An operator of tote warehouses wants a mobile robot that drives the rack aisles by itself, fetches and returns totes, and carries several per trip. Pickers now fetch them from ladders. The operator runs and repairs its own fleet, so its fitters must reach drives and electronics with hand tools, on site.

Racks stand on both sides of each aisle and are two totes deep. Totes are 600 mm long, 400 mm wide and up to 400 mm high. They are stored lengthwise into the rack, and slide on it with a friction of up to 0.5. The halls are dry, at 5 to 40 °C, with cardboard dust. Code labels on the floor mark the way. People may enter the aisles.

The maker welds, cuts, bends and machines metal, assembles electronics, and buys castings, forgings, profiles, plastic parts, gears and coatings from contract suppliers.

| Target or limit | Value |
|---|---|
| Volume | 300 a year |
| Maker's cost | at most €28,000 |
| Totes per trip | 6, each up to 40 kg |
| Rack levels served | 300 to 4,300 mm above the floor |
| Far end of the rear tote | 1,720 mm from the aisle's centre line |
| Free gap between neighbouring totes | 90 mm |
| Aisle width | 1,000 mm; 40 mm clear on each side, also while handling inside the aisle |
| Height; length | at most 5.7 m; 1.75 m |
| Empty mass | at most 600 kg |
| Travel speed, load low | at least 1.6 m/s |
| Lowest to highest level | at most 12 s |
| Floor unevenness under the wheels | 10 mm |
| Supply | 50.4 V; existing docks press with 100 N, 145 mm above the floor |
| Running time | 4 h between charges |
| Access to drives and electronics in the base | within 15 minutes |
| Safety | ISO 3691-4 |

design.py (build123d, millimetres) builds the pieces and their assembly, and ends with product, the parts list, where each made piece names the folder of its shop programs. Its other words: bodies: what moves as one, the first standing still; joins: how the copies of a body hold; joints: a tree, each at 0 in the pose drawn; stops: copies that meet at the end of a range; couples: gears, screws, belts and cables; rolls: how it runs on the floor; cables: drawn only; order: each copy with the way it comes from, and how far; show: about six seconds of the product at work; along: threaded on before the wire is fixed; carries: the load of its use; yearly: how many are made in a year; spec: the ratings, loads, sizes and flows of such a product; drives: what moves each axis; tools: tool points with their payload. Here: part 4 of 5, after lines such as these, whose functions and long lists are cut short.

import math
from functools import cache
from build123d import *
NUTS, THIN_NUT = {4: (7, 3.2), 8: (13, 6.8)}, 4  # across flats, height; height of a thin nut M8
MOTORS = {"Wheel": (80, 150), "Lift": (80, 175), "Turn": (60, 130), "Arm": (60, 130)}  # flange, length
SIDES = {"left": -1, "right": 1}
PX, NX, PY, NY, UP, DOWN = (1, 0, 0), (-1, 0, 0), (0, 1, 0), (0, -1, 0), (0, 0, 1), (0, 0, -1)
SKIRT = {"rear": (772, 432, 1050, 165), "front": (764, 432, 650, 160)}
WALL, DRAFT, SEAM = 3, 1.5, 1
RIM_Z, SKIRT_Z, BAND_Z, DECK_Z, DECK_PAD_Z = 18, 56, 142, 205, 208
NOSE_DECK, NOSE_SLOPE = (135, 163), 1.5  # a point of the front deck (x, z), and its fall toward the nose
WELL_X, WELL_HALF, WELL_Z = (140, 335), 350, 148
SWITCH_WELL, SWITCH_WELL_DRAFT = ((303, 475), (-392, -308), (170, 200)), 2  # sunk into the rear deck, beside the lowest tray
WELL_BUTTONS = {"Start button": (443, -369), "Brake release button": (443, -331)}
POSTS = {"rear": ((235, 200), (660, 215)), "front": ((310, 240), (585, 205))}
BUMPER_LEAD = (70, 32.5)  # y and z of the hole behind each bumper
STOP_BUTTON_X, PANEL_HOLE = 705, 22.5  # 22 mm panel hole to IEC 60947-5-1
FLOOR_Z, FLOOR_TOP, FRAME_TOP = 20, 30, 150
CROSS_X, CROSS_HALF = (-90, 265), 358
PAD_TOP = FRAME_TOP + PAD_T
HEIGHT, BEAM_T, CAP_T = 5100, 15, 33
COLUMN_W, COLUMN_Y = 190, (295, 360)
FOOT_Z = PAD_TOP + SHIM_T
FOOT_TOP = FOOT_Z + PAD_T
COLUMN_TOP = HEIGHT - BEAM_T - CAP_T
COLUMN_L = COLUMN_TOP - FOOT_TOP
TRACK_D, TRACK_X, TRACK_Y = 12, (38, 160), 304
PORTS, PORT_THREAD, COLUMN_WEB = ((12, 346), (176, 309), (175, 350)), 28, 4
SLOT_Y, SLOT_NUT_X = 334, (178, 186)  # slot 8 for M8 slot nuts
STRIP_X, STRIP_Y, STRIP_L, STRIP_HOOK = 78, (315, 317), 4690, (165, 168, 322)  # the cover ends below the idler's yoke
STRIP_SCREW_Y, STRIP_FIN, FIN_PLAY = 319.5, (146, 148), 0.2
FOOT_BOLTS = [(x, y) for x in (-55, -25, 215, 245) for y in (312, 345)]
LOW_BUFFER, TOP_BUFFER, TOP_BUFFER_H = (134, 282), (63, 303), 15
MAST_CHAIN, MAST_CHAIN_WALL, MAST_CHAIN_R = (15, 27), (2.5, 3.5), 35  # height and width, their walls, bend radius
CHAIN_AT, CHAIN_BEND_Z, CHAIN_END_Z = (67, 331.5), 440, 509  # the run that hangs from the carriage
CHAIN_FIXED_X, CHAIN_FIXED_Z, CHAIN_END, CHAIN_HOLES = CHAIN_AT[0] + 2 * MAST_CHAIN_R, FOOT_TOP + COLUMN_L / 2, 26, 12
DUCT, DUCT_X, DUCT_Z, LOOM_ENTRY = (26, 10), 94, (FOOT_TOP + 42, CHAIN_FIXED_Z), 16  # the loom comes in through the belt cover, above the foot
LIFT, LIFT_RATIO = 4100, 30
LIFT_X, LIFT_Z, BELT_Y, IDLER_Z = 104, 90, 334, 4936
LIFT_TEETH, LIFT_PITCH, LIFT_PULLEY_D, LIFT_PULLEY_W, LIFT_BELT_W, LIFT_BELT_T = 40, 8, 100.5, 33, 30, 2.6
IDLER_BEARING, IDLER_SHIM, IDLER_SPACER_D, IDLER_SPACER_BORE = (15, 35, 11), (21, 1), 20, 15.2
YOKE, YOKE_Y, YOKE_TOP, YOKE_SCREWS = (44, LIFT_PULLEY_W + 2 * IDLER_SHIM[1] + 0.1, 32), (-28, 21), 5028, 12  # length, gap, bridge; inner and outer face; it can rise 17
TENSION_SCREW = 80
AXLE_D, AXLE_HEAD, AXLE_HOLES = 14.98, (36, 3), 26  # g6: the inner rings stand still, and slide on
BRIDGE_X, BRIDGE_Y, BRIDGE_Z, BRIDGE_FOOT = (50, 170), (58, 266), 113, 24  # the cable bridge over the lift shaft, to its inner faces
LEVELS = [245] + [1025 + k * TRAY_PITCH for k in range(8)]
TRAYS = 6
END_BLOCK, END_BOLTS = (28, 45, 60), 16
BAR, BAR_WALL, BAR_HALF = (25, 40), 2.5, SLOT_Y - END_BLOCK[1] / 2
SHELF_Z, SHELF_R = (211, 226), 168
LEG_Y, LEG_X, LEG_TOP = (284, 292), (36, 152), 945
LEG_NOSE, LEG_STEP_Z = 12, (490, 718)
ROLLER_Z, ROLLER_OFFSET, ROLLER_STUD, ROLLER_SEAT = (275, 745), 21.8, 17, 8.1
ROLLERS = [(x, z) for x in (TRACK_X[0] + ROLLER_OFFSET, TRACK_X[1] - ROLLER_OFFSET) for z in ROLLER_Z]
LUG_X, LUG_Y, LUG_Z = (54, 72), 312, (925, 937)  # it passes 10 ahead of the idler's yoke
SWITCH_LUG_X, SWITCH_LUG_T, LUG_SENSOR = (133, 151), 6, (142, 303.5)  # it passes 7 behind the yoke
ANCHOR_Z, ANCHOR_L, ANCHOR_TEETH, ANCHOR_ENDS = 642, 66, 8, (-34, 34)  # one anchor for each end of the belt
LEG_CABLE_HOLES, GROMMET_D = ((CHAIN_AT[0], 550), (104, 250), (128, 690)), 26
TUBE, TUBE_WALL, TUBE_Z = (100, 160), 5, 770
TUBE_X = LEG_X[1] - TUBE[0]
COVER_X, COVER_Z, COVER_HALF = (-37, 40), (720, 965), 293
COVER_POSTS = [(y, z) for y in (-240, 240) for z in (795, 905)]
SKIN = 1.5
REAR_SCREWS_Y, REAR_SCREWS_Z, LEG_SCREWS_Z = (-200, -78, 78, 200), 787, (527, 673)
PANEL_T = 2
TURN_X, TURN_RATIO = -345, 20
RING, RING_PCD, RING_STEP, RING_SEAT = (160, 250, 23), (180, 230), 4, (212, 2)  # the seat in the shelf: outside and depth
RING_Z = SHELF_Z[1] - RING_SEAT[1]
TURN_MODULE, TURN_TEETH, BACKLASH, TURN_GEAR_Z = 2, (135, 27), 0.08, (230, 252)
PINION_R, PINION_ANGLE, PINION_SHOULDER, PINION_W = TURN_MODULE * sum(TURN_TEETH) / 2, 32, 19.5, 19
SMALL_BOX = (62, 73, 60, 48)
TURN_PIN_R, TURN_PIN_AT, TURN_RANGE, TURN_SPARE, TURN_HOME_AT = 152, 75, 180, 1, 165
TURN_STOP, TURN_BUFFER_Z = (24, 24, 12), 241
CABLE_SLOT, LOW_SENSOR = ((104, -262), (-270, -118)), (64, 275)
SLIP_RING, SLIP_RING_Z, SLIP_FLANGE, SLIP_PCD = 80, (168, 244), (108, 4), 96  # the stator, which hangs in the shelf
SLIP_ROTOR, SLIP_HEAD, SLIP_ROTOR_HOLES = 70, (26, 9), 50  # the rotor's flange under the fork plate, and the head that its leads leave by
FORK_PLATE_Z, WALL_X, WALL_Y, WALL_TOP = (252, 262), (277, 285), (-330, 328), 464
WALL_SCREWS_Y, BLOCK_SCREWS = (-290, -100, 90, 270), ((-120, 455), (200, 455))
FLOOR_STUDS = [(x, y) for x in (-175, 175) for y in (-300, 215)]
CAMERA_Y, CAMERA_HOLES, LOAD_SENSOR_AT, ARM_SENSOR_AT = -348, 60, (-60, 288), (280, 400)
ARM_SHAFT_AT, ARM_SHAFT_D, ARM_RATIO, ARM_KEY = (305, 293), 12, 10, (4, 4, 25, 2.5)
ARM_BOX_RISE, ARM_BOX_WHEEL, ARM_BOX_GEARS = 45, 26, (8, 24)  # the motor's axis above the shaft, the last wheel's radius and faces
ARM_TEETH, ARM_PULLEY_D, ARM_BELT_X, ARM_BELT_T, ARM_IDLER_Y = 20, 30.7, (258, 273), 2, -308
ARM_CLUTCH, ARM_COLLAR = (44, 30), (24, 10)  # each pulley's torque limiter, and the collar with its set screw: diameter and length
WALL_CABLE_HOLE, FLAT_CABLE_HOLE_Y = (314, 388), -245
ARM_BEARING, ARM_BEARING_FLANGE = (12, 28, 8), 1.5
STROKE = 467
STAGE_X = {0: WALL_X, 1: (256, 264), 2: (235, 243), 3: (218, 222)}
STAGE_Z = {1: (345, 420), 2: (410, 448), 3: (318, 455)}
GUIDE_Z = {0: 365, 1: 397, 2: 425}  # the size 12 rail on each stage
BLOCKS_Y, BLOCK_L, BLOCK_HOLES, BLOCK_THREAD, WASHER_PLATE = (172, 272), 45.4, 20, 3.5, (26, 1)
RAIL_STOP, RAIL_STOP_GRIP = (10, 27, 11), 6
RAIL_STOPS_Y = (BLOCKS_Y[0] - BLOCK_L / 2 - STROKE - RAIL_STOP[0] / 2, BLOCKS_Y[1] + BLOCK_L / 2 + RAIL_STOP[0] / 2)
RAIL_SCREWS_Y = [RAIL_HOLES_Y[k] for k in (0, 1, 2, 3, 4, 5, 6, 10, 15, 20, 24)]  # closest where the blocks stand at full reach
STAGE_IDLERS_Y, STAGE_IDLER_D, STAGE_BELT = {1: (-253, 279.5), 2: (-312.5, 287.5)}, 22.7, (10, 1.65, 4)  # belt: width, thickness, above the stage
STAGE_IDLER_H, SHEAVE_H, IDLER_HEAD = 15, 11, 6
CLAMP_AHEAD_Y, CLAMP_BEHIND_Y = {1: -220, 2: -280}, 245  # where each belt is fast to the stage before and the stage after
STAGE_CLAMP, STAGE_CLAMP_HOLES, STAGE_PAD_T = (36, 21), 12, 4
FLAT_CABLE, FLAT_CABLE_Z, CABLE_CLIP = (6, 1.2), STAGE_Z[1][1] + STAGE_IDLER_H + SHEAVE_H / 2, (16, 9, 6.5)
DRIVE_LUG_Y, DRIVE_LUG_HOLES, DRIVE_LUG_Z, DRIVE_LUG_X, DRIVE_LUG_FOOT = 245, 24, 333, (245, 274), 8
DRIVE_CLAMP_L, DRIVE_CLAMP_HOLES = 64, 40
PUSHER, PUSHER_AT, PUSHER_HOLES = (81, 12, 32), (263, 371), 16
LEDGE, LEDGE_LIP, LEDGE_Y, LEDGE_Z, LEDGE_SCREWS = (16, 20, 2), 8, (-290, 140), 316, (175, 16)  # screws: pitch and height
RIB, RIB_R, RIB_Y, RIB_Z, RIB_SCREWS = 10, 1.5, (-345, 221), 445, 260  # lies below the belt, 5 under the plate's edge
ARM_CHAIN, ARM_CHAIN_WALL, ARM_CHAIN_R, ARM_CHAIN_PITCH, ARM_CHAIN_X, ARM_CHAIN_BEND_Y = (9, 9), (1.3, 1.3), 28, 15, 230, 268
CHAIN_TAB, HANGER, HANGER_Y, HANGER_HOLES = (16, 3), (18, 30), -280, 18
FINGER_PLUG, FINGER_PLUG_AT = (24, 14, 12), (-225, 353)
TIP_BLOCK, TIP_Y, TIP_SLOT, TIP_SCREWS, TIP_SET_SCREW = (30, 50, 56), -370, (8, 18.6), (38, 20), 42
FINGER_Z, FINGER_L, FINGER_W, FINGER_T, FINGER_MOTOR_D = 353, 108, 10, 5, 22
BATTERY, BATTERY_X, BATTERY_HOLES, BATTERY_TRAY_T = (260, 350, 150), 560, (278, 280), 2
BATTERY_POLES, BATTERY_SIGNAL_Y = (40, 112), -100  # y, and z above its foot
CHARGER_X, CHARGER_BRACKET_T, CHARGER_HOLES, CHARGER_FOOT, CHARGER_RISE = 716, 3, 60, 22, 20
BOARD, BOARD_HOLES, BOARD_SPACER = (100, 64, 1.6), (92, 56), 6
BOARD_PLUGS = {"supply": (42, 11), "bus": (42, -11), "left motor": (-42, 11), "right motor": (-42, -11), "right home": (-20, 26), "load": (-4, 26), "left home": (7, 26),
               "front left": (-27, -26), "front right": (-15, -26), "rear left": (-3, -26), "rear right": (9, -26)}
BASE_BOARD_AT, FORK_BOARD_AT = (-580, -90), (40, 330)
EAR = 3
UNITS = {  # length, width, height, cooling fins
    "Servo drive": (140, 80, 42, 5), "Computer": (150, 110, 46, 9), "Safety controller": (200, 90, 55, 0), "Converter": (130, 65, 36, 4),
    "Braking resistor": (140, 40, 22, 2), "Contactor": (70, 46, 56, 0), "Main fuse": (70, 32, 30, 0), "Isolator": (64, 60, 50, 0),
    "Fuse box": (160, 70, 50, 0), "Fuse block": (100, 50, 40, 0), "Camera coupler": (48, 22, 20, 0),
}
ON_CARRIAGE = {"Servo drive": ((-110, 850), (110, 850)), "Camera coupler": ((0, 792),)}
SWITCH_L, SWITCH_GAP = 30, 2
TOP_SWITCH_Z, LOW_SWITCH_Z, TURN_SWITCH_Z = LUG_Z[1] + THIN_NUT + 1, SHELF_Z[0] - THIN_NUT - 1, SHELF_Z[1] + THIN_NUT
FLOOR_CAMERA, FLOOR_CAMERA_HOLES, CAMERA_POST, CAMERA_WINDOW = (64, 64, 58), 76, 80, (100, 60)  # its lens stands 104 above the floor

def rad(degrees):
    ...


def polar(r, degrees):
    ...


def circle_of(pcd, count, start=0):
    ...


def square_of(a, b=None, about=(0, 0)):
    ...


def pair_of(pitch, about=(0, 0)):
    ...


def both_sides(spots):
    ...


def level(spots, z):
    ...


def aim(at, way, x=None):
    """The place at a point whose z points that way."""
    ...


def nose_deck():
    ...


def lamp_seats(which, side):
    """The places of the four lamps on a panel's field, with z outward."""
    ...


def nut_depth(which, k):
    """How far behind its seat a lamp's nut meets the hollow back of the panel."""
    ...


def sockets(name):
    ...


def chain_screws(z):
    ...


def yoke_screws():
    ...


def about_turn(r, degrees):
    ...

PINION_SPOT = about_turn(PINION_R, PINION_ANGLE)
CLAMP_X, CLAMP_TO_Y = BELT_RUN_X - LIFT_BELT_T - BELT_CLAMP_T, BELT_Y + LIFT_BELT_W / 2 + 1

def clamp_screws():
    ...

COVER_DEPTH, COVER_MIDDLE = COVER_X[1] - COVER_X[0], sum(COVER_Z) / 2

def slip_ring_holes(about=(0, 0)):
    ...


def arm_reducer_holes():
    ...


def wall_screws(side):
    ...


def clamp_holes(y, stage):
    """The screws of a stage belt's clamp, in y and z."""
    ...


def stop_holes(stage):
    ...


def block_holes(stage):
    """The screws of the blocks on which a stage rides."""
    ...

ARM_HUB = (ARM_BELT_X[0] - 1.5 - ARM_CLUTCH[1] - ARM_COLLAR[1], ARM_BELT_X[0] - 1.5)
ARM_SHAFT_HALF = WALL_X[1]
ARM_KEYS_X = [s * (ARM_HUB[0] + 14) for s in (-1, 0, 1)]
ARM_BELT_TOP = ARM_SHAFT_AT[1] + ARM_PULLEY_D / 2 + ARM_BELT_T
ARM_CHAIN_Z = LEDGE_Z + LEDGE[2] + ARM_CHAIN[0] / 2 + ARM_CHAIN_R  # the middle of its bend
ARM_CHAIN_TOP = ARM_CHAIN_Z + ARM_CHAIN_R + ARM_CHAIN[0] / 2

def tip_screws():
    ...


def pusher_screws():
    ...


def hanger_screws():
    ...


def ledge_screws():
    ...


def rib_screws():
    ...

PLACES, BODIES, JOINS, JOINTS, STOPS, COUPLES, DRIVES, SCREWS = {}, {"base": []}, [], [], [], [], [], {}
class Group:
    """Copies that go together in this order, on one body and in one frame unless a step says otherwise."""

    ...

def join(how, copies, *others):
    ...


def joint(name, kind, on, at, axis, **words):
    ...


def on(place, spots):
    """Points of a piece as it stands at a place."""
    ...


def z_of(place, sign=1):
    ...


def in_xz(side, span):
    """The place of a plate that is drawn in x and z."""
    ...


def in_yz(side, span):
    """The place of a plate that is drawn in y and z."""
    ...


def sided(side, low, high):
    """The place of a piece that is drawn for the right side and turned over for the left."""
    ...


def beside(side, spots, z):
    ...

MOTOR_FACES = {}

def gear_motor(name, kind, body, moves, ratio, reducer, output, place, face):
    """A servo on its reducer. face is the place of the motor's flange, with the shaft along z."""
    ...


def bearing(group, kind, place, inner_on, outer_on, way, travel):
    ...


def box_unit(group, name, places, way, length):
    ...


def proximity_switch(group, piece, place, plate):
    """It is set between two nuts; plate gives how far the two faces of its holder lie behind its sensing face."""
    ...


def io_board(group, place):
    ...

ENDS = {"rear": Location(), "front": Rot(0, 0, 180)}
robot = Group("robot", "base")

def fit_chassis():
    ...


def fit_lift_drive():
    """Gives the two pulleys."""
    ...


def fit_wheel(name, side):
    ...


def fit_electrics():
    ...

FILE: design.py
def fit_column(name, side):
    """Gives the lower buffer."""
    group = Group(f"{name} column", "base")
    column = group.put("Column", sided(side, FOOT_TOP, COLUMN_TOP))
    for x, way in zip(TRACK_X, (1, -1)):
        join("stake", group.put("Round rail", Pos(x, side * TRACK_Y, FOOT_TOP), path=[[20 * way, 0, 0], [20 * way, -30 * side, 0]]), column)
    (x, y), web, inward = CHAIN_AT, COLUMN_Y[1] - COLUMN_WEB, (0, -side, 0)
    join("glue", group.put("Cable duct", Pos(DUCT_X, side * web, DUCT_Z[0]) * Rot(0, 0, 90 + 90 * side), inward, 70), column)
    chain = "Mast chain" if side < 0 else "Power chain"
    group.unit([(chain, aim((x + MAST_CHAIN_R, side * y, CHAIN_BEND_Z), NY, DOWN), "base"), ("Mast chain end", aim((x, side * y, CHAIN_END_Z), inward, UP), "lift")], inward, 70)
    group.screw("Sunk", 4, 12, [(CHAIN_FIXED_X, side * COLUMN_Y[1], z) for z in chain_screws(CHAIN_FIXED_Z)], (0, side, 0))
    group.put("Mast foot", sided(side, FOOT_Z, FOOT_TOP), DOWN, 10)
    group.screw("Cap", 10, 40, beside(side, PORTS, FOOT_Z), DOWN)
    cover = group.put("Belt cover", sided(side, FOOT_TOP, FOOT_TOP + STRIP_L), UP, COLUMN_L + 10)
    join("press", group.put("Grommet", aim((DUCT_X, side * STRIP_Y[0], FOOT_TOP + LOOM_ENTRY), inward), inward, 12), cover)
    group.screw("Set", 5, 16, [(STRIP_HOOK[1] + 16, side * STRIP_SCREW_Y, FOOT_TOP + COLUMN_L / 2)], PX, 25)
    for z in LEVELS:
        group.put("Slot nut", aim((SLOT_NUT_X[1], side * SLOT_Y, z), PX, PY), UP, HEIGHT - z)
    robot.put("Mast shim", sided(side, PAD_TOP, FOOT_Z), UP, 20)
    robot.take(group, UP, 60)
    robot.screw("Cap", 12, 30, beside(side, FOOT_BOLTS, FOOT_TOP), UP)
    return robot.put("Lower buffer", Pos(*beside(side, [LOW_BUFFER], FOOT_TOP)[0]), UP, 15)


def fit_shells():
    for which, frame in ENDS.items():
        group, way = Group(f"{which} shell", "base"), 1 if which == "rear" else -1
        skin = group.put(f"{which.title()} shell", frame)
        join("glue", group.put(f"{which.title()} bumper", frame, (way, 0, 0), 200), skin)
        for name, side in SIDES.items():
            join("glue", group.put(f"{which.title()} {name} lamp panel", frame, (-way * 0.7, -side * 0.7, 0), 60), skin)
            for k, seat in enumerate(lamp_seats(which, side * way)):
                group.put("Lamp", frame * seat, z_of(frame * seat), 20)
                group.put("Panel nut", frame * seat * Pos(0, 0, -nut_depth(which, k) - 5), z_of(frame * seat, -1), 10)
        if which == "front":
            group.put("Stop button", STOP_BUTTON, z_of(STOP_BUTTON), 45)
            group.put("Panel nut", STOP_BUTTON * Pos(0, 0, -WALL - 5), z_of(STOP_BUTTON, -1), 35)
        robot.take(group, path=[[0, 0, 4], [way * 800, 0, 4]])
        robot.screw("Button", 5, 12, on(frame, level(both_sides(POSTS[which]), DECK_PAD_Z if which == "rear" else WELL_Z)), UP)


STOP_BUTTON = ENDS["front"] * nose_deck().location * Pos((STOP_BUTTON_X - NOSE_DECK[0]) / math.cos(rad(NOSE_SLOPE)), 0, 0)
FORK = Pos(TURN_X, 0, 0)


def stage_name(name, stage):
    return "fork" if stage == 0 else "arms" if (name, stage) == ("left", 1) else f"{name} stage {stage}"


def belt_clamp(group, side, face, way, y, stage, screw=16):
    """Pad and toothed plate that hold a stage belt on a plate's face."""
    z, out = clamp_holes(y, stage)[0][1], (way, 0, 0)
    at = lambda gap: aim((side * face + way * gap, y, z), out, (0, way, 0))
    group.put("Belt pad", at(0), out, 5)
    plate = group.put("Stage belt clamp", at(STAGE_PAD_T), out, 5)
    group.screw("Sunk", 3, screw, on(at(STAGE_PAD_T + STAGE_BELT[1] + 3), level(pair_of(STAGE_CLAMP_HOLES), 0)), out)
    return plate


def fit_arm(name, side):
    """One wall with its three stages, drawn out. Gives the group, the wall's bearing ring, the idler and the drive lug."""
    inward, outward, x_of = (-side, 0, 0), (side, 0, 0), lambda stage, k=0: side * STAGE_X[stage][k]
    groups = [Group(f"{name} arm" if k == 0 else f"{name} stage {k}", stage_name(name, k), FORK * Pos(0, -k * STROKE, 0)) for k in range(4)]
    plates = [group.put(piece, in_yz(side, STAGE_X[k])) for k, (group, piece) in enumerate(zip(groups, ("Fork wall", "First stage", "Second stage", "Third stage")))]
    wall, first, second, third = groups
    ring = aim((x_of(0) - side * ARM_BEARING_FLANGE, *ARM_SHAFT_AT), outward)
    inner, outer = bearing(wall, "Arm", ring, "arm shaft", "fork", inward, 12)
    join("press", outer, plates[0])
    stud = aim((x_of(0), ARM_IDLER_Y, ARM_SHAFT_AT[1]), inward, UP)
    idler = wall.unit([("Arm idler stud", stud, "fork"), ("Arm idler", stud, f"{name} arm idler")], inward, 12)[1]
    wall.put("Nut M8", aim((x_of(0, 1), ARM_IDLER_Y, ARM_SHAFT_AT[1]), outward), outward, 12)
    joint(f"{name} arm idler", "hinge", "fork", (FORK * stud).position, PX)
    if side > 0:
        io_board(wall, aim((x_of(0, 1), *FORK_BOARD_AT), PX, PY))
    face = STAGE_X[1][1] + SWITCH_GAP
    proximity_switch(wall, "Proximity switch", aim((side * face, *ARM_SENSOR_AT), inward), [x - face for x in WALL_X])

    lug = first.put("Drive lug", Pos(0, DRIVE_LUG_Y, 0) * Rot(0, 0, 90 - 90 * side), inward, 25)
    first.screw("Cap", 4, 12, [(side * (DRIVE_LUG_X[0] + 6), y, z) for y, z in pair_of(DRIVE_LUG_HOLES, (DRIVE_LUG_Y, DRIVE_LUG_Z))], inward, 20)
    jaw = aim((side * (DRIVE_LUG_X[0] + 6), DRIVE_LUG_Y, ARM_BELT_TOP), DOWN, (0, side, 0))
    first.put("Drive belt clamp", jaw, DOWN, 5)
    first.screw("Sunk", 4, 12, on(jaw, level(pair_of(DRIVE_CLAMP_HOLES), ARM_BELT_T + 3)), DOWN)

    third.put("Pusher", aim((x_of(3), *PUSHER_AT), inward, PY), inward, 5)
    third.screw("Button", 5, 16, [(x_of(3, 1), y, z) for y, z in pusher_screws()], outward)
    lengthwise = lambda x, y, z: aim((side * x, sum(y) / 2, z), (0, -side, 0), outward)
    third.put("Cable ledge", lengthwise(STAGE_X[3][1], LEDGE_Y, LEDGE_Z), outward, 5)
    third.screw("Sunk", 3, 6, [(x_of(3, 1) + LEDGE[2] * side, y, z) for y, z in ledge_screws()], outward)
    hung = Pos(side * ARM_CHAIN_X, HANGER_Y + STROKE, ARM_CHAIN_TOP)
    third.unit([("Arm chain", aim((side * ARM_CHAIN_X, ARM_CHAIN_BEND_Y, ARM_CHAIN_Z), PX, PY), third.body), ("Arm chain end", hung, second.body)], PY, 400)
    third.screw("Button", 3, 5, [(side * ARM_CHAIN_X, sum(LEDGE_Y) / 2, LEDGE_Z)], DOWN)
    third.put("Chain hanger", hung * Rot(0, 0, 90 - 90 * side), outward, 25, second.body)
    third.screw("Sunk", 3, 30, [(side * ARM_CHAIN_X, HANGER_Y + STROKE, STAGE_Z[2][0])], UP, 0, second.body)
    third.put("Stage rib", lengthwise(STAGE_X[3][1] + RIB / 2, RIB_Y, RIB_Z), outward, 5)
    third.screw("Sunk", 3, 14, [(x_of(3, 1) + RIB * side, y, z) for y, z in rib_screws()], outward)
    plug = aim((x_of(3, 1), *FINGER_PLUG_AT), outward, PY)
    third.put("Finger plug", plug, outward, 5)
    third.screw("Cap", 3, 12, on(plug, [(0, 0, FINGER_PLUG[2] - 3.5)]), outward)
    finger, x = f"{name} finger", x_of(3, 1) + side * TIP_BLOCK[0] / 2
    tip, motor_at = Group(f"{name} tip", third.body, third.frame), aim((x, TIP_Y + TIP_SLOT[1] + 4, FINGER_Z), NY, PX)
    tip.put("Tip block", Pos(x, TIP_Y, FINGER_Z) * Rot(0, 90 - 90 * side, 0))
    tip.put("Finger", aim((x, TIP_Y + TIP_SLOT[0] + 0.1 + FINGER_W * (side < 0), FINGER_Z), (0, side, 0), inward), inward, 30, finger)
    motor = tip.unit([("Finger motor", motor_at, tip.body), ("Finger motor shaft", motor_at, finger)], PY, 55)
    for sign in (-1, 1):
        tip.screw("Set", 4, 16, [(x, TIP_Y + TIP_SET_SCREW, FINGER_Z + sign * (FINGER_MOTOR_D / 2 + 16))], (0, 0, sign), 25)
    tip.screw("Set", 3, 6, [(x, TIP_Y + TIP_SLOT[0] + 0.1 + FINGER_W / 2, FINGER_Z + 8.5)], UP, 35, finger)
    third.take(tip, NY, 110)
    third.screw("Button", 4, 12, [(x_of(3), y, z) for y, z in tip_screws()], inward)
    joint(finger, "hinge", third.body, (third.frame * motor_at).position, (0, side, 0), range=[0, 90])
    DRIVES.append({"joint": finger, "by": motor, "rated": 0.6, "peak": 1.5, "speed": 240})

    ahead, behind = {}, {}
    for k in (1, 2):
        ahead[k] = belt_clamp(groups[k - 1], side, STAGE_X[k - 1][0], -side, CLAMP_AHEAD_Y[k], k)
        behind[k] = belt_clamp(groups[k + 1], side, STAGE_X[k + 1][1], side, CLAMP_BEHIND_Y, k, 16 if k == 1 else 12)
        middle, top, (front, back) = side * sum(STAGE_X[k]) / 2, STAGE_Z[k][1], STAGE_IDLERS_Y[k]
        groups[k].put("Stage idler", [Pos(middle, y, top) for y in (front, back)], UP, 10)
        groups[k].screw("Cap", 5, 20, [(middle, y, top + STAGE_IDLER_H - IDLER_HEAD) for y in (front, back)[:k]], UP)
        belt = groups[k].put(f"{('First', 'Second')[k - 1]} stage belt", aim((middle, front, top + STAGE_BELT[2]), UP, PY), in_place="wound")
        COUPLES.append({"follows": groups[k + 1].body, "drive": groups[k].body, "ratio": 1, "between": [behind[k], ahead[k]], "belt": belt})
    sheave = Pos(side * sum(STAGE_X[1]) / 2, STAGE_IDLERS_Y[1][1], STAGE_Z[1][1] + STAGE_IDLER_H)
    first.put("Cable sheave", sheave, UP, 10)
    first.screw("Cap", 5, 30, on(sheave, [(0, 0, SHEAVE_H - IDLER_HEAD)]), UP)
    for k, face, y, way in ((0, x_of(0), CLAMP_AHEAD_Y[1], inward), (2, x_of(2, 1), CLAMP_BEHIND_Y, outward)):
        join("glue", groups[k].put("Cable clip", aim((face, y, FLAT_CABLE_Z), way, PY), way, 10), plates[k])
    for k in range(3):
        group, rider, z = groups[k], groups[k + 1], GUIDE_Z[k]
        group.put("Guide rail", aim((x_of(k), 0, z), inward, PY), inward, 10)
        group.screw("Cap", 3, 10, [(x_of(k) - side * 3.5, y, z) for y in RAIL_SCREWS_Y], inward, 15)
        blocks = [group.put("Guide block", aim((x_of(k), y - STROKE, z), inward, PY), NY, 170, rider.body) for y in BLOCKS_Y[::-1]][::-1]
        buffers = group.put("Rail stop", [aim((x_of(k), y, z), inward, PY) for y in RAIL_STOPS_Y], inward, 12)
        group.screw("Cap", 3, 12, [(x_of(k) - side * RAIL_STOP_GRIP, y, z) for y, z in stop_holes(k)], inward, 20)
        joint(rider.body, "slide", group.body, (group.frame * Pos(x_of(k) - side * 8, BLOCKS_Y[0] - STROKE, z)).position, NY, range=[-STROKE, 0])
        STOPS.extend({"joint": rider.body, "at": at, "between": pair} for at, pair in zip((0, -STROKE), map(list, zip(blocks, buffers))))
    for k in (1, 2, 3):
        wall.take(groups[k], inward, 40)
        wall.body, wall.frame = groups[k].body, groups[k].frame
        wall.put("Washer plate", [aim((x_of(k), y, GUIDE_Z[k - 1]), inward, PY) for y in BLOCKS_Y], inward, 5)
        wall.screw(*(("Cap", 3, 12) if k < 3 else ("Button", 3, 8)), [(x_of(k) - side * WASHER_PLATE[1], y, z) for y, z in block_holes(k)], inward)
    wall.body, wall.frame = second.body, second.frame
    wall.screw("Cap", 3, 35, [(side * sum(STAGE_X[2]) / 2, y, ARM_CHAIN_TOP) for y, _ in hanger_screws()], DOWN)
    return wall, inner, idler, lug

def fit_fork():
    """Gives the fork with its arms, without floor and shell."""
    fork, (y, z) = Group("fork", "fork", FORK), ARM_SHAFT_AT
    low, top = FORK_PLATE_Z
    plate = fork.put("Fork plate", Pos(0, 0, low))
    join("press", fork.put("Mast dowel", Pos(*polar(TURN_PIN_R, TURN_PIN_AT), top - 30), DOWN, 15), plate)
    fork.put("Depth camera", Pos(0, CAMERA_Y, low - 9.5), DOWN, 10)
    fork.screw("Sunk", 3, 16, level(pair_of(CAMERA_HOLES, (0, CAMERA_Y)), top), UP)
    fork.put("Load sensor", Pos(*LOAD_SENSOR_AT, top), UP, 10)
    fork.screw("Cap", 3, 8, level(pair_of(26, LOAD_SENSOR_AT), top + EAR), UP)
    centre = aim((0, y, z), PX, UP)
    drive, motor, _ = gear_motor("arm", "Arm", "fork", "arm shaft", ARM_RATIO, "Arm reducer", "Arm reducer output", FORK * centre, FORK * aim((-SMALL_BOX[0] / 2, y, z + ARM_BOX_RISE), PX, UP))
    fork.take(drive, UP, 10)
    fork.screw("Cap", 5, 16, level(arm_reducer_holes(), low), DOWN)
    keyed = Group("keyed arm shaft", "arm shaft", FORK)
    shaft, key_z = keyed.put("Arm shaft", centre), z + ARM_SHAFT_D / 2 - ARM_KEY[3]
    join("press", keyed.put("Arm key", [aim((x, y, key_z), UP, PX) for x in ARM_KEYS_X], UP, 8), shaft)
    fork.take(keyed, PX, 2 * ARM_SHAFT_HALF + 20)
    joint("arm shaft", "hinge", "fork", (TURN_X, y, z), PX)
    per_mm = 360 / (5 * ARM_TEETH)
    for name, side in SIDES.items():
        out = (side, 0, 0)
        pulley = fork.put("Arm pulley", aim((side * ARM_HUB[0], y, z), out, UP), out, 80, "arm shaft")
        fork.screw("Set", 4, 5, [(side * (ARM_HUB[0] + ARM_COLLAR[1] / 2), y, key_z + ARM_KEY[1] + 5)], UP, 10, "arm shaft")
        arm, inner, idler, lug = fit_arm(name, side)
        fork.take(arm, out, 170)
        join("press", inner, shaft)
        fork.screw("Cap", 5, 20, level(wall_screws(side), low), DOWN)
        # Cut from the roll, threaded, and then clamped by both ends at the lug; drawn as a closed loop
        belt = fork.put("Arm belt", aim((min(side * x for x in ARM_BELT_X), y, z), PX, NY), in_place="threaded")
        COUPLES.append({"follows": f"{name} arm idler", "drive": "arm shaft", "between": [idler, pulley], "belt": belt})
        COUPLES.append({"follows": "arm shaft", "drive": "arms", "ratio": per_mm, "between": [pulley, lug], "belt": belt} if side < 0 else
                       {"follows": stage_name(name, 1), "drive": "arm shaft", "ratio": 1 / per_mm, "between": [lug, pulley], "belt": belt})
    DRIVES.append({"joint": "arms", "by": motor, "rated": 720, "peak": 750, "speed": 500, "brake": True})  # at the first stage, for both arms; a torque limiter guards each side
    return fork


def fit_carriage():
    """Gives the carriage with the fork on it, its shelf, and each side's stop lug."""
    group, (low, top), lugs = Group("carriage", "lift"), SHELF_Z, {}
    shelf = group.put("Shelf", Pos(0, 0, low))
    legs = group.put("Carriage leg", [in_xz(side, LEG_Y) for side in SIDES.values()], UP, 10)
    join("weld", legs, shelf)
    join("weld", group.put("Carriage bridge", Pos(TUBE_X + TUBE[0] / 2, 0, TUBE_Z + TUBE[1] / 2), PX, 110), *legs)
    turn_buffers = []
    for angle, turn in ((TURN_PIN_AT - TURN_SPARE, 90), (TURN_PIN_AT + TURN_RANGE + TURN_SPARE, -90)):
        way, across = ((*polar(1, angle + turn + k), 0) for k in (0, 90))
        pin = aim((*about_turn(TURN_PIN_R, angle), top), way, across) * Pos(0, 0, -5 - TOP_BUFFER_H)
        join("weld", group.put("Turn stop", pin * Pos(0, 0, -TURN_STOP[2]), UP, 10), shelf)
        turn_buffers.append((pin * Pos(0, TURN_BUFFER_Z - top, 0), way))
    switch_lug = (LUG_Z[1] - SWITCH_LUG_T, LUG_Z[1])
    join("weld", group.put("Switch lug", sided(-1, *switch_lug), NY, 10), legs[0])
    for leg, side in zip(legs, SIDES.values()):
        lugs[side] = group.put("Stop lug", sided(side, *LUG_Z), (0, side, 0), 10)
        join("weld", [lugs[side], group.put("Belt clamp", sided(side, ANCHOR_Z, ANCHOR_Z) * in_yz(1, (CLAMP_X,)), (0, -side, 0), 70)], leg)
    for leg, side in zip(legs, SIDES.values()):
        out, inward = (0, side, 0), (0, -side, 0)
        join("press", group.put("Grommet", [aim((x, side * LEG_Y[0], z), inward) for x, z in LEG_CABLE_HOLES], inward, 12), leg)
        group.put("Track roller" if side < 0 else "Floating roller", [aim((x, side * LEG_Y[1], z), out) for x, z in ROLLERS], out, ROLLER_STUD + 3)
        group.put("Nut M8", [aim((x, side * LEG_Y[0], z), inward, UP) for x, z in ROLLERS], inward, 12)
        group.put("Chain bracket", aim((CHAIN_AT[0], side * LEG_Y[1], CHAIN_END_Z), out, UP), out, 10)
    proximity_switch(group, "End switch", Pos(LUG_SENSOR[0], -LUG_SENSOR[1], TOP_SWITCH_Z), [TOP_SWITCH_Z - z for z in switch_lug[::-1]])
    proximity_switch(group, "End switch", aim((*LOW_SENSOR, LOW_SWITCH_Z), DOWN), [z - LOW_SWITCH_Z for z in SHELF_Z])
    proximity_switch(group, "Proximity switch", Pos(*about_turn(TURN_PIN_R, TURN_HOME_AT), TURN_SWITCH_Z), [TURN_SWITCH_Z - z for z in SHELF_Z[::-1]])
    for place, way in turn_buffers:
        group.put("Buffer", place, way, 10)

    face = TUBE_X - PANEL_T
    group.put("Drive panel", in_yz(1, (face,)), NX, 60)
    for name, spots in ON_CARRIAGE.items():
        box_unit(group, name, [aim((face, y, z), NX, PY) for y, z in spots], NX, 10)
    lid = Group("carriage cover", "lift")
    cover = lid.put("Carriage cover", aim((COVER_X[1], 0, COVER_MIDDLE), NX, PY))
    join("glue", lid.put("Cover post", [aim((face, y, z), NX) for y, z in COVER_POSTS], PX, 80), cover)
    group.take(lid, NX, 90)
    group.screw("Cap", 5, 16, [(TUBE_X + TUBE_WALL, y, z) for y, z in COVER_POSTS], PX, TUBE[0] + 20)
    group.put("Rear plate", Location(), PX, 120)
    group.screw("Button", 5, 8, [(LEG_X[1] + SKIN, y, REAR_SCREWS_Z) for y in REAR_SCREWS_Y], PX)

    cube, neck, _, pitch = SMALL_BOX
    box = aim((*PINION_SPOT, low - cube / 2), UP, NY)
    drive, motor, out = gear_motor("turn", "Turn", "lift", "turn pinion", TURN_RATIO, "Turn reducer", "Turn reducer output", box, aim((PINION_SPOT[0], PINION_SPOT[1] - neck, low - cube / 2), PY, PX))
    group.take(drive, DOWN, 40)
    group.screw("Sunk", 5, 25, level(square_of(pitch, about=PINION_SPOT), top), UP)
    pinion = group.put("Turn pinion", box * Pos(0, 0, cube / 2 + PINION_SHOULDER), UP, 25, "turn pinion")
    join("press", pinion, out)
    joint("turn pinion", "hinge", "lift", box.position, UP)
    group.unit([("Slewing ring inner", FORK * Pos(0, 0, RING_Z), "lift"), ("Slewing ring outer", FORK * Pos(0, 0, RING_Z), "fork")], UP, 30)
    group.screw("Sunk", 6, 25, on(FORK, level(circle_of(RING_PCD[0], 6), low)), DOWN)
    group.unit([("Slip ring", FORK * Pos(0, 0, top), "lift"), ("Slip ring rotor", FORK * Pos(0, 0, FORK_PLATE_Z[0]), "fork")], UP, 85)
    group.screw("Cap", 4, 12, level(slip_ring_holes((TURN_X, 0)), top + SLIP_FLANGE[1]), UP, 35)
    gear = group.put("Turn gear", FORK * Pos(0, 0, TURN_GEAR_Z[0]), UP, 30, "fork")
    COUPLES.append({"follows": "turn pinion", "drive": "fork", "ratio": -TURN_TEETH[0] / TURN_TEETH[1], "between": [pinion, gear]})
    joint("fork", "hinge", "lift", (TURN_X, 0, RING_Z + RING[2] / 2), UP, range=[0, TURN_RANGE], after={"arms": -STROKE})
    DRIVES.append({"joint": "fork", "by": motor, "rated": 75, "peak": 160, "speed": 90, "brake": True})  # the current is held to what the reducer bears

    group.take(fit_fork(), UP, 40)
    group.body, group.frame = "fork", FORK
    group.screw("Sunk", 6, 25, level(circle_of(RING_PCD[1], 8, 22.5), FORK_PLATE_Z[1]), UP)
    group.screw("Sunk", 4, 16, level(pair_of(SLIP_ROTOR_HOLES), FORK_PLATE_Z[1]), UP)
    studded = Group("fork floor", "fork", FORK)
    floor = studded.put("Fork floor", Location())
    join("press", studded.put("Floor stud", [aim(p, DOWN) for p in level(FLOOR_STUDS, FORK_PLATE_Z[1] + SKIN)], UP, 20), floor)
    group.take(studded, UP, 260)
    group.put("Nut M4", [Pos(*p) for p in level(FLOOR_STUDS, FORK_PLATE_Z[0] - NUTS[4][1])], DOWN, 8)
    hood = Group("fork shell", "fork", FORK)
    skin = hood.put("Fork shell", Location())
    join("glue", hood.put("Shell block", [aim((side * WALL_X[1], y, z), (side, 0, 0), PY) for side in SIDES.values() for y, z in BLOCK_SCREWS], DOWN, 240), skin)
    group.take(hood, UP, 240)
    for side in SIDES.values():
        group.screw("Cap", 5, 20, [(side * WALL_X[0], y, z) for y, z in BLOCK_SCREWS], (-side, 0, 0), 150)
    joint("lift", "slide", "base", (LIFT_X, 0, ANCHOR_Z), UP, range=[0, LIFT])
    return group, shelf, lugs


def fit_head():
    """Gives the beam with caps and idlers, and each side's idler and upper buffer."""
    head, idlers, buffers = Group("mast head", "base"), {}, {}
    head.put("Top beam", Pos(0, 0, HEIGHT - BEAM_T))
    for name, side in SIDES.items():
        body, along = f"{name} lift idler", lambda y: aim((LIFT_X, side * (BELT_Y + y), IDLER_Z), (0, side, 0), PX)
        head.put("Column cap", sided(side, COLUMN_TOP, COLUMN_TOP + CAP_T), DOWN, 10)
        head.put("Tension screw", [Pos(*p) for p in beside(side, yoke_screws(), HEIGHT - 8)], UP, TENSION_SCREW + 2)
        head.put("Nut M8", [Pos(*p) for p in beside(side, yoke_screws(), COLUMN_TOP - NUTS[8][1])], DOWN, 45)
        buffers[side] = head.put("Buffer", aim(beside(side, [TOP_BUFFER], COLUMN_TOP)[0], DOWN), DOWN, 10)
        wheel, yoked, out, inward, half = Group(body, body), Group(f"{name} yoke", "base"), (0, side, 0), (0, -side, 0), LIFT_PULLEY_W / 2
        idlers[side] = wheel.put("Lift idler", along(-half))
        join("press", bearing(wheel, "Idler", along(-half), "base", body, inward, 14)[1], idlers[side])
        wheel.put("Idler spacer", along(IDLER_BEARING[2] - half), out, 25, "base")
        join("press", bearing(wheel, "Idler", along(half - IDLER_BEARING[2]), "base", body, out, 14)[1], idlers[side])
        yoked.put("Idler yoke", Pos(LIFT_X, side * BELT_Y, IDLER_Z) * Rot(0, 0, 90 - 90 * side))
        yoked.take(wheel, DOWN, 80)
        yoked.put("Idler shim", [along(-half - IDLER_SHIM[1]), along(half)], DOWN, 70)
        yoked.put("Idler axle", along(YOKE_Y[0]), inward, YOKE_Y[1] - YOKE_Y[0] + 2)
        yoked.screw("Button", 4, 12, on(along(YOKE_Y[0]), level(pair_of(AXLE_HOLES), -AXLE_HEAD[1])), inward)
        head.take(yoked, DOWN, 20)
        joint(body, "hinge", "base", (LIFT_X, side * BELT_Y, IDLER_Z), PY)
    return head, idlers, buffers


def close_legs():
    """The covers go on once rollers, belts and energy chain are set."""
    for name, side in SIDES.items():
        robot.screw("Cap", 4, 35, [(CHAIN_AT[0], side * LEG_Y[0], z) for z in chain_screws(CHAIN_END_Z)], (0, -side, 0), 0, "lift")
        robot.put(f"{name.title()} leg cover", Location(), (0, -side, 0), 70, "lift")
        for x, way in ((LEG_NOSE - SKIN, NX), (LEG_X[1] + SKIN, PX)):
            robot.screw("Button", 4, 8, [(x, side * sum(LEG_Y) / 2, z) for z in LEG_SCREWS_Z], way, 0, "lift")


def fit_crossbars():
    for k, z in enumerate(LEVELS):
        group, ends = Group(f"crossbar {k + 1}", "base"), [aim((COLUMN_W, side * SLOT_Y, z), PX, PY) for side in SIDES.values()]
        bar = group.put("Crossbar", Pos(COLUMN_W + BAR[0] / 2, 0, z))
        join("weld", group.put("End block", ends, PX, 35), bar)
        if k < TRAYS:
            rim = group.put("Tray rim", Pos(0, 0, z), PX, 60)
            join("weld", [rim, group.put("Tray floor", Pos(0, 0, z + BAR[1] / 2), UP, 40)], bar)
            join("weld", rim, f"Tray floor-{k + 1}")
        robot.take(group, PX, 70)
        robot.screw("Sunk", 8, 40, [p for end in ends for p in on(end, [(0, s * END_BOLTS, END_BLOCK[0]) for s in (-1, 1)])], PX)


def fit_robot():
    fit_chassis()
    pulleys = fit_lift_drive()
    for name, side in SIDES.items():
        fit_wheel(name, side)
    fit_electrics()
    low_buffers = [fit_column(name, side) for name, side in SIDES.items()]
    fit_shells()
    carriage, shelf, lugs = fit_carriage()
    robot.take(carriage, UP, HEIGHT - 100)
    head, idlers, top_buffers = fit_head()
    robot.take(head, UP, 180)
    robot.screw("Cap", 10, 60, level(both_sides(PORTS), HEIGHT - 10), UP)
    for name, side in SIDES.items():
        # Cut from the roll, threaded, and each end then clamped by its own anchor through the leg's window; drawn as a closed loop
        belt = robot.put("Lift belt", aim((LIFT_X, side * BELT_Y - LIFT_BELT_W / 2, LIFT_Z), PY, UP), in_place="threaded")
        anchors = robot.put("Belt anchor", [sided(side, ANCHOR_Z + z, ANCHOR_Z + z) for z in ANCHOR_ENDS], body="lift", path=[[5, 0, 0], [0, -70 * side, 0]])
        robot.screw("Cap", 6, 20, [(CLAMP_X, side * y, ANCHOR_Z + z) for y, z in clamp_screws()], NX, 0, "lift")
        COUPLES.append({"follows": f"{name} lift idler", "drive": "lift shaft", "between": [idlers[side], pulleys[side]], "belt": belt})
    COUPLES.append({"follows": "lift shaft", "drive": "lift", "ratio": 360 / (LIFT_TEETH * LIFT_PITCH), "between": [pulleys[1], anchors[1]], "belt": belt})
    STOPS.extend([{"joint": "lift", "at": 0, "between": [shelf, low_buffers[1]]}, {"joint": "lift", "at": LIFT, "between": [lugs[1], top_buffers[1]]}])
    close_legs()
    fit_crossbars()


WHEELS = []
fit_robot()


# ================================================================ Cables
# 50.4 V, 100 A (16 mm2): battery > main fuse > isolator > two contactors in series > fuse box, whose minus bar goes back to the battery.
#   The battery tells the computer its charge and temperature by CAN. It opens the charging pads only when the computer asks and the pilot contact is made.
# 50.4 V, 3 x 32 A (2 x 6 mm2 each): fuse box > each wheel drive and the lift drive, which also switches the braking resistor.
# 50.4 V, 25 A (4 mm2): fuse box > plus and minus lead in the right column > arm drive > turn drive.
# 50.4 V, 10 A (2 x 1.5 mm2): isolator > fuse box > converter. 24 V, 10 A: converter > fuse block.
# 24 V from the fuse block: 3 A each to computer, safety controller and brake release, 2 A to the base I/O board with its four lamp chains, 5 A to the bus.
# Bus (CANopen, and 24 V on 0.75 mm2): computer > fuse block > safety controller > right wheel, lift and left wheel drive > left column > turn and arm drive >
#   slip ring > fork I/O board. It feeds the drives' logic, the five motor brakes, board, sensors and fingers: 3.2 A, and 4.8 A with both fingers stalled.
# Each servo has one hybrid cable (phases, brake, encoder) from its own drive: wheels 19 A, 57 A peak; lift 26 A, 47 A peak; turn and arms 10 A, 15 A peak.
# Ethernet with power: computer > floor camera; computer > left column > camera coupler > slip ring > depth camera.
# The left energy chain holds bus and Ethernet as flat cables of 3.5 x 9, which bend at 10 thicknesses. The right one holds the two power leads of 6 and the
#   safety lead of 5.5, all sold for 5 diameters. The arm motor's cable, bus and Ethernet end on each side of the slip ring, so that nothing twists.
# Stop button, both bumpers and the four scanners go to the safety controller on two channels each. It has a safety lead to each drive in the base, and one
#   to the arm and turn drive, with two channels for torque off and the safe speed and position. No stop depends on the bus or the computer.
# On any trip the drives brake under power. At standstill, or after 2 s at the latest, the controller takes the torque off, the brakes close and both contactors
#   drop; their mirror contacts must have closed before it starts again.
# Up to a lift of 1500 the robot may run at 1.8 m/s and brakes at 1 m/s2, in 2 m of the scanners' 3. Above it, the limits are 0.8 m/s and 0.6 m/s2,
#   half of what lifts the tail with a full tote at the top. The same ramps hold for starting.
# The scanners miss a wedge before the nose and one beside each wheel, which nobody reaches without crossing their field. After a trip at less than 1 m, and
#   after switching on, the robot waits for the start button; it moves off at 0.3 m/s for the first 0.3 m.
# The brake release button, while it is held, feeds both wheel brakes past their drives, so that the robot can be pushed.
# Turn drive inputs: top switch and turn home switch. Arm drive input: bottom switch. Where an end switch sees its target, the lift only creeps.
# Fork I/O board: both finger motors (0.3 A, limited to 0.8 A) with their encoders by flat cables, each arm's home switch and the load sensor.
# Leads that share a sheath, such as a rail and its return, are drawn as one cable
# The leads to the shells' lamps, bumpers and stop button have slack for sliding a shell back, which isn't drawn
CABLES, SAFETY_D, BUS_D, MAST_POWER_D, MAST_FLAT_T = [], 5.5, 5, 6, 3.5
LANES = {  # where each cable lies on the cable bridges: y and z
    "lift motor": (64, 118.6), "lift": (75, 119.6), "right wheel": (86, 119.6), "converter": (94, 117.1), "right scanner": (99, 116.6), "safety": (106, 117.4),
    "right lamps": (94, 122), "bumper": (99, 121), "coil 1": (-68.5, 116.1), "coil 2": (-72, 116.1), "mirror": (-75.5, 116.1), "left scanner": (-80, 116.6), "start": (-68.5, 121),
    "left lamps": (-72, 121), "battery": (-76, 121), "release": (-80.5, 121), "left wheel": (-88, 119.6), "bus": (-98, 116.4), "Ethernet": (-107.5, 116.4),
}


def cable(d, *route, finish="black rubber"):
    """A cable along corner points, each rounded; a body's name says what carries the points after it, a number how far they are rounded."""
    body, r, corners = "base", 3.3 * d, []
    for item in route:
        if isinstance(item, str):
            body = item
        elif isinstance(item, (int, float)):
            r = item
        else:
            corners.append((body, Vector(*item), r))
    ways = [(b[1] - a[1]).normalized() for a, b in zip(corners, corners[1:])]
    through = [(*corners[0][:2], ways[0])]
    for (body, p, r), u, v in zip(corners[1:], ways, ways[1:]):
        lead = max(r * math.tan(rad(u.get_angle(v)) / 2), 1)
        through += [(body, p - u * lead, u), (body, p + v * lead, v)]
    through.append((*corners[-1][:2], ways[-1]))
    CABLES.append({"d": d, "finish": finish, "through": [[body, [round(c, 2) for c in p], [round(c, 3) for c in way]] for body, p, way in through]})


def socket(name, copy=0):
    """The floor of each of a unit's sockets, by its use."""
    return dict(zip(sockets(name), on(PLACES[name][copy], level(sockets(name).values(), UNITS[name][2] - 5))))


def moved(at, x=0, y=0, z=0):
    return at[0] + x, at[1] + y, at[2] + z


def rise(at, z):
    return [at, (*at[:2], z)]


def drop(at, z):
    return rise(at, z)[::-1]


def arch(d, a, b, z, *by, **words):
    """From one socket up to a height, by the given spots, and down into another."""
    cable(d, *rise(a, z), *level(by, z), *drop(b, z), **words)


def motor_plug(name, kind, out):
    size, length = MOTORS[kind]
    return on(MOTOR_FACES[name], [(size / 2 + out, 0, 14 - length), (size / 2, 0, 14 - length)])


def lane(name):
    """The way forward over a cable bridge, between floor camera and wheel motor, and through the front cross plate."""
    return [(x, *LANES[name]) for x in (BRIDGE_X[1] + 12, CROSS_X[0] - 8)]


def battery_plug(y):
    return BATTERY_X - BATTERY[0] / 2 - 10, y, FLOOR_TOP + BATTERY_TRAY_T + BATTERY_POLES[1]


def base_board(plug):
    return on(PLACES["IO board"][0], level([BOARD_PLUGS[plug]], BOARD[2]))[0]


def lay_power_cables():
    (left, right, lift), (second, first) = (socket("Servo drive", k) for k in range(3)), (socket("Contactor", k) for k in range(2))
    fuse, isolator, box = (socket(name) for name in ("Main fuse", "Isolator", "Fuse box"))
    plus, minus = (battery_plug(side * BATTERY_POLES[0]) for side in SIDES.values())
    cable(8, plus, moved(plus, -15), *drop(fuse["in"], plus[2]), finish="red rubber")
    arch(8, fuse["out"], isolator["in"], 162, finish="red rubber")
    arch(8, isolator["out"], first["in"], 148, finish="red rubber")
    arch(8, first["out"], second["in"], 120, finish="red rubber")
    arch(8, second["out"], box["plus"], 183, (400, -20), (400, 98), finish="red rubber")
    cable(8, minus, moved(minus, -25), *drop(box["minus"], minus[2]))
    for d, y, z in ((8, -6, 128), (8, 6, 128), (3, 0, 117)):
        cable(d, (CHARGER_X + CHARGER_BRACKET_T, y, z), (BATTERY_X + BATTERY[0] / 2, y, z))
    cable(4, *rise(isolator["logic"], 150), (377, -260, 160), (378, -150, 194), *drop(box["logic"], 194), finish="red rubber")
    cable(10, *rise(box["right wheel"], 119), (238, 130, 119), *lane("right wheel"), *drop(right["power"], 120))
    cable(10, *rise(box["lift"], 119), (242, 110, 119), *lane("lift"), *drop(lift["power"], 119))
    cable(10, *rise(box["left wheel"], 162), (221, -7, 162), (208, -85, 165), *lane("left wheel"), *drop(left["power"], 138))
    cable(5, *rise(box["converter"], 120), (240, 162, 114), *lane("converter"), (-141, 99, 124), (-289, 33, 136), *drop(socket("Converter")["input"], 111))
    arch(5, lift["link"], socket("Braking resistor")["lead"], 100, (-301, 50), (-469, 49))
    for name, drive in (("left wheel", left), ("right wheel", right)):
        out, plug = motor_plug(name, "Wheel", 21)
        cable(8, *rise(drive["motor"], 109), (-101, out[1], out[2] + 10), name.replace("wheel", "rocker"), out, plug)
    out, plug = motor_plug("lift", "Lift", 43)
    cable(8, *rise(lift["motor"], 110), (-70, 36, 107), (-31, *LANES["lift motor"]), lane("lift motor")[0], (240, 58, out[2]), out, plug)


def lay_signal_cables():
    left, right, lift = (socket("Servo drive", k) for k in range(3))
    computer, safety, block = (socket(name) for name in ("Computer", "Safety controller", "Fuse block"))
    arch(5, socket("Converter")["output"], block["input"], 96)
    arch(4, block["computer"], computer["24 V"], 104)
    arch(4, block["safety"], safety["24 V"], 116)
    arch(4, block["lamp board"], base_board("supply"), 94)
    arch(4, computer["lamp board"], base_board("bus"), 100)
    arch(4, computer["bus"], block["bus in"], 113)
    arch(BUS_D, block["bus out"], safety["bus in"], 115)
    arch(BUS_D, safety["bus out"], right["bus in"], 110, (-473, 60), (-300, 57))
    arch(BUS_D, right["bus out"], lift["bus in"], 106)
    arch(BUS_D, lift["bus out"], left["bus in"], 102)
    camera, battery = (-FLOOR_CAMERA[0] / 2, 0, FLOOR_TOP + CAMERA_POST + 20), battery_plug(BATTERY_SIGNAL_Y)
    cable(4, *rise(computer["floor camera"], 110), (-197, -10, 134), (-75, 0, camera[2]), camera)
    cable(4, battery, moved(battery, -20), (380, -100, 138), (284, -90, 124), *lane("battery"), (-220, -78, 124), *drop(computer["battery"], 120))
    for which, frame in ENDS.items():
        for name, side in SIDES.items():
            seats = [frame * seat for seat in lamp_seats(which, side if which == "rear" else -side)]
            for k, pair in enumerate(zip(seats, seats[1:])):
                a, b = (on(seat, [(0, 5 * (-1) ** k, -14), (0, 5 * (-1) ** k, -24)]) for seat in pair)
                cable(3, *a, *b[::-1])
            lead, plug = on(seats[0], [(0, -5, -14), (0, -5, -45)]), base_board(f"{which} {name}")
            if which == "front":
                cable(3, *lead, (-625, side * 225, lead[1][2]), *drop(plug, 95))
            else:
                ahead = {"left": [(-220, -72, 131), (-480, -100, 126)], "right": [(-143, 99, 135), (-480, 30, 133)]}[name]
                cable(3, *lead, (668, side * 250, 94), (600, side * 234, 115), (400, side * 253, 115), (225, side * 240, 112), (215, side * 99, 148), *lane(f"{name} lamps"), *ahead, *drop(plug, 110))


def lay_safety_cables():
    (left, right, lift), (second, first) = (socket("Servo drive", k) for k in range(3)), (socket("Contactor", k) for k in range(2))
    safety = socket("Safety controller")
    arch(SAFETY_D, safety["right wheel"], right["safety in"], 113)
    arch(SAFETY_D, safety["lift"], lift["safety in"], 118, (-299, 56))
    arch(SAFETY_D, safety["left wheel"], left["safety in"], 116, (-303, 10))
    cable(3, *rise(second["coil"], 111), (250, -79, 111), *lane("coil 1"), (-194, -41, 121), *drop(safety["coil 1"], 120))
    cable(3, *rise(first["coil"], 106), (257, -97, 104), *lane("coil 2"), (-200, -48, 117), *drop(safety["coil 2"], 129))
    cable(3, *rise(first["mirror"], 104), (237, -110, 102), *lane("mirror"), (-197, -55, 93), *drop(safety["mirror"], 125))
    arch(3, first["mirror link"], second["mirror"], 98)
    start, release = ((*spot, SWITCH_WELL[2][0] + WALL - 34) for spot in WELL_BUTTONS.values())
    cable(3, *rise(start, 123), (430, -270, 132), (290, -120, 132), (235, -80, 130), *lane("start"), (-200, -62, 132), *drop(safety["start"], 130))
    cable(4, *rise(release, 118), (420, -282, 132), (290, -148, 127), *lane("release"), (-130, -82, 121), *drop(left["input 1"], 118))
    arch(4, left["input 2"], right["input 1"], 113, (-179, 0))
    arch(4, right["input 2"], socket("Fuse block")["brake release"], 124, (-300, 110), (-483, 20))
    under = on(STOP_BUTTON, [(0, 0, -38), (0, 0, -60)])
    cable(4, *under, (-671, 0, under[1][2]), (-620, 21, 118), *drop(safety["stop button"], 118))
    ahead = {"front left": [(-565, -250, 124), (-481, -170, 124)], "front right": [(-564, 250, 124), (-480, 190, 124)],
             "rear left": [(-199, -64, 121), (-359, 102, 131)], "rear right": [(-147, 106, 126), (-260, 130, 129)]}
    for place in PLACES["Scanner"]:
        lead, (name, side) = on(place, [(-22, 0, 4.5), (-45, 0, 4.5)]), list(SIDES.items())[place.position.Y > 0]
        name, way = (f"front {name}", []) if place.position.X < 0 else (f"rear {name}", [(590, side * 264, 126), (394, side * 265, 124), (290, side * 246, 124), (232, side * 230, 105), *lane(f"{name} scanner")])
        cable(4, *lead, *way, *ahead[name], *drop(safety[name], 118))
    y, z = BUMPER_LEAD
    cable(2.5, (4 - SKIRT["front"][0], -y, z), (-700, -y, z), (-680, -y, 108), *drop(safety["front bumper"], 108))
    cable(2.5, (SKIRT["rear"][0] - 2.5, y, z), (728, y, z), (705, 188, 121), (430, 190, 131), (390, 250, 126), (219, 234, 120), *lane("bumper"), (-260, 143, 134), *drop(safety["rear bumper"], 125))


def mast_loom(d, side, off, start, end, front, **words):
    """From the base through the belt cover, up the duct, down and round the energy chain, and through the leg to a socket on the carriage.
    off is its place across the loom, front the x at which it runs under the carriage cover."""
    (x, y), duct_x, duct_y, entry = (CHAIN_AT[0], side * (CHAIN_AT[1] + off)), DUCT_X + off, side * (COLUMN_Y[1] - COLUMN_WEB - DUCT[1] / 2), FOOT_TOP + LOOM_ENTRY
    top, low, leg_z, rising = CHAIN_FIXED_Z + 45 - off, CHAIN_BEND_Z - MAST_CHAIN_R, LEG_CABLE_HOLES[0][1] + off, (107 - off, side * 258)
    cable(d, *start, (duct_x, side * 235, entry), (duct_x, duct_y, entry), (duct_x, duct_y, top), (CHAIN_FIXED_X, y, top), (CHAIN_FIXED_X, y, CHAIN_FIXED_Z),
          "lift", MAST_CHAIN_R - 0.1, (CHAIN_FIXED_X, y, low), (x, y, low), 3.3 * d, (x, y, leg_z), (x, side * 265, leg_z), (*rising, leg_z + 15), (*rising, 752 - off),
          (front, rising[1], 752 - off), (front, side * 190, 792 - off), (front, *end[1:]), end, **words)


def lay_mast_looms():
    box, turn, arms = socket("Fuse box")["mast"], socket("Servo drive", 3), socket("Servo drive", 4)

    def over_bridge(name, side, off):
        y, z = LANES[name]
        return [lane(name)[1], (DUCT_X + off, y, z), (DUCT_X + off, side * 235, z)]

    mast_loom(MAST_FLAT_T, -1, -5, [*rise(socket("Computer")["depth camera"], 104), (-199, -119, 112), *over_bridge("Ethernet", -1, -5)], socket("Camera coupler")["in"], -28)
    mast_loom(MAST_FLAT_T, -1, 5, [*rise(socket("Servo drive")["bus out"], 104), (-152, -104, 112), *over_bridge("bus", -1, 5)], turn["bus in"], -18)
    mast_loom(SAFETY_D, 1, 6.5, [*rise(socket("Safety controller")["mast"], 120), (-196, 115, 118), *over_bridge("safety", 1, 6.5)], arms["safety in"], -7)
    for off, way, finish in ((-6.5, -1, "red rubber"), (0, 1, "black rubber")):
        start = [*rise(moved(box, 0, 3.1 * way), 180), (DUCT_X + off, 150 + off, 190)]
        mast_loom(MAST_POWER_D, 1, off, start, moved(arms["power"], 0, 3.1 * way), -22 + way * 3, finish=finish)

def lay_carriage_cables():
    turn, arms, coupler = socket("Servo drive", 3), socket("Servo drive", 4), socket("Camera coupler")
    (low_x, low), (high_x, high) = LEG_CABLE_HOLES[1:]
    out_of = lambda at, x: [at, (x, *at[1:])]
    for d, a, b, x, z in ((7, arms["link"], turn["power"], -15, 850), (BUS_D, turn["bus out"], arms["bus in"], -8, 834), (SAFETY_D, arms["safety out"], turn["safety in"], -29, 915)):
        cable(d, "lift", *out_of(a, x), (x, 0, z), *out_of(b, x)[::-1])

    def behind_leg(at, side, front, across, above):
        """From a socket behind the leg cover, and out through the leg's upper hole."""
        y, z = side * (240 + above), 739 + across
        return [*out_of(at, front), (front, side * 150, z + 9), (front, y, z), (high_x + across, y, z), (high_x + across, y, high + above)]

    def down_leg(at, side, front, across, above):
        y = side * (305 + above)
        return [*behind_leg(at, side, front, across, above), (high_x + across, y, high + above), (high_x + across, y, 400), (low_x + across, y, 320), (low_x + across, y, low - above)]

    def in_slot(across, above):
        """Along the shelf's slot, and out of its far end below the shelf."""
        (x0, y0), (x1, y1) = CABLE_SLOT
        along = lambda share, z: (x0 + (x1 - x0) * share + 0.4 * across, y0 + (y1 - y0) * share + across, z - above)
        return [(low_x + across, y0 + 12 + across, low - above), along(0.14, 219), along(0.6, 219), along(0.95, 198)]

    fork, home = lambda *points: on(FORK, points), about_turn(TURN_PIN_R, TURN_HOME_AT)
    stator = lambda angle: [(*about_turn(r, angle), 198) for r in (SLIP_RING / 2 + 25, SLIP_RING / 2)]
    rotor = lambda shift: fork((shift, math.sqrt((SLIP_HEAD[0] / 2) ** 2 - shift ** 2), 257), (shift, 172 - 0.4 * shift, 257), (77 + shift, 238 - 0.4 * shift, 257), (77 + shift, 285, 257))
    cable(6, "lift", *down_leg(turn["motor"], -1, -12, 3.3, 3.5), *in_slot(3.3, 3.5)[:2], (-118, -172, 215), (-140, -164, 180), *motor_plug("turn", "Turn", 38))
    cable(3, "lift", *down_leg(turn["input 2"], -1, -3, -4.6, -3), *in_slot(-4.6, -3), (*home, 180), (*home, TURN_SWITCH_Z - SWITCH_L))
    y = -LUG_SENSOR[1]
    cable(3, "lift", *behind_leg(turn["input 1"], -1, -1, -8.5, 0), (high_x - 8.5, y, high), (108, y, 725), (108, y, 775), (LUG_SENSOR[0], y, 808), (LUG_SENSOR[0], y, TOP_SWITCH_Z - SWITCH_L))
    cable(3, "lift", *down_leg(arms["input 1"], 1, -3, 0, 0), (low_x, LOW_SENSOR[1] - 10, low), (*LOW_SENSOR, low + 3), (*LOW_SENSOR, LOW_SWITCH_Z + SWITCH_L))
    cable(6, "lift", *down_leg(arms["motor"], -1, -13, -3.3, 3.5), *in_slot(-3.3, 3.5), *stator(-65))
    cable(BUS_D, "lift", *down_leg(arms["bus out"], -1, -23, 0, -3), *in_slot(0, -3), *stator(-53))
    cable(4, "lift", *down_leg(coupler["out"], -1, 10, 4.6, -3), *in_slot(4.6, -3), *stator(-41))
    out, end = motor_plug("arm", "Arm", 32)
    cable(6, "fork", *rotor(-7), *fork((70, 285, out[2])), out, end)
    outside, (hy, hz), pad = WALL_X[1] + 10, WALL_CABLE_HOLE, WALL_X[1] + BOARD_SPACER + BOARD[2]
    board = lambda plug, x=310: [(at, FORK_BOARD_AT[0] + BOARD_PLUGS[plug][0], FORK_BOARD_AT[1] + BOARD_PLUGS[plug][1]) for at in (x, pad)]
    through_wall = lambda z: [(140, hy, z), (outside, hy, z), (outside, 250, z - 16)]
    cable(BUS_D, "fork", *rotor(0), *fork((77, 285, hz + 0.5), *through_wall(hz + 0.5), (311, 140, 351), *board("supply")))
    cable(4, "fork", *rotor(7), *fork((84, 285, hz - 4.5), *through_wall(hz - 4.5), (302, 200, 280), (302, -240, 275), (302, -300, 242), (240, CAMERA_Y, 242), (40, CAMERA_Y, 242)))
    sensor, switch_x = (*LOAD_SENSOR_AT, FORK_PLATE_Z[1] + 27), STAGE_X[1][1] + SWITCH_GAP + SWITCH_L
    under_motor = [*rise(sensor, sensor[2] + 11), (-180, sensor[1], sensor[2] + 11), (-180, sensor[1], 418), (60, 306, 418)]
    cable(2.5, "fork", *fork(*under_motor, (200, hy, hz + 5), *through_wall(hz + 5)[1:], *board("load", 308)))
    cable(2.5, "fork", *fork((switch_x, *ARM_SENSOR_AT), (307, *ARM_SENSOR_AT), *board("right home", 307)))
    cable(2.5, "fork", *fork((-switch_x, *ARM_SENSOR_AT), (-310, *ARM_SENSOR_AT), (-296, hy + 5, hz - 3), (-220, hy + 5, hz - 0), (-170, 322, 402), (60, 322, 408), (200, hy + 6, hz + 3),
                             (300, hy + 3, hz + 3), (302, 250, 388), *board("left home", 302)))
    lay_finger_cables({"right": board("right motor", 300)[::-1], "left": [*board("left motor", 300)[::-1], (outside, 250, 420), (outside, hy + 3, hz + 6.5), (200, hy + 3, hz + 6.5),
                                                                        (60, 320, 412), (-170, 320, 412), (-220, hy, hz), (-outside, hy, hz), (-outside, 250, 420)]})
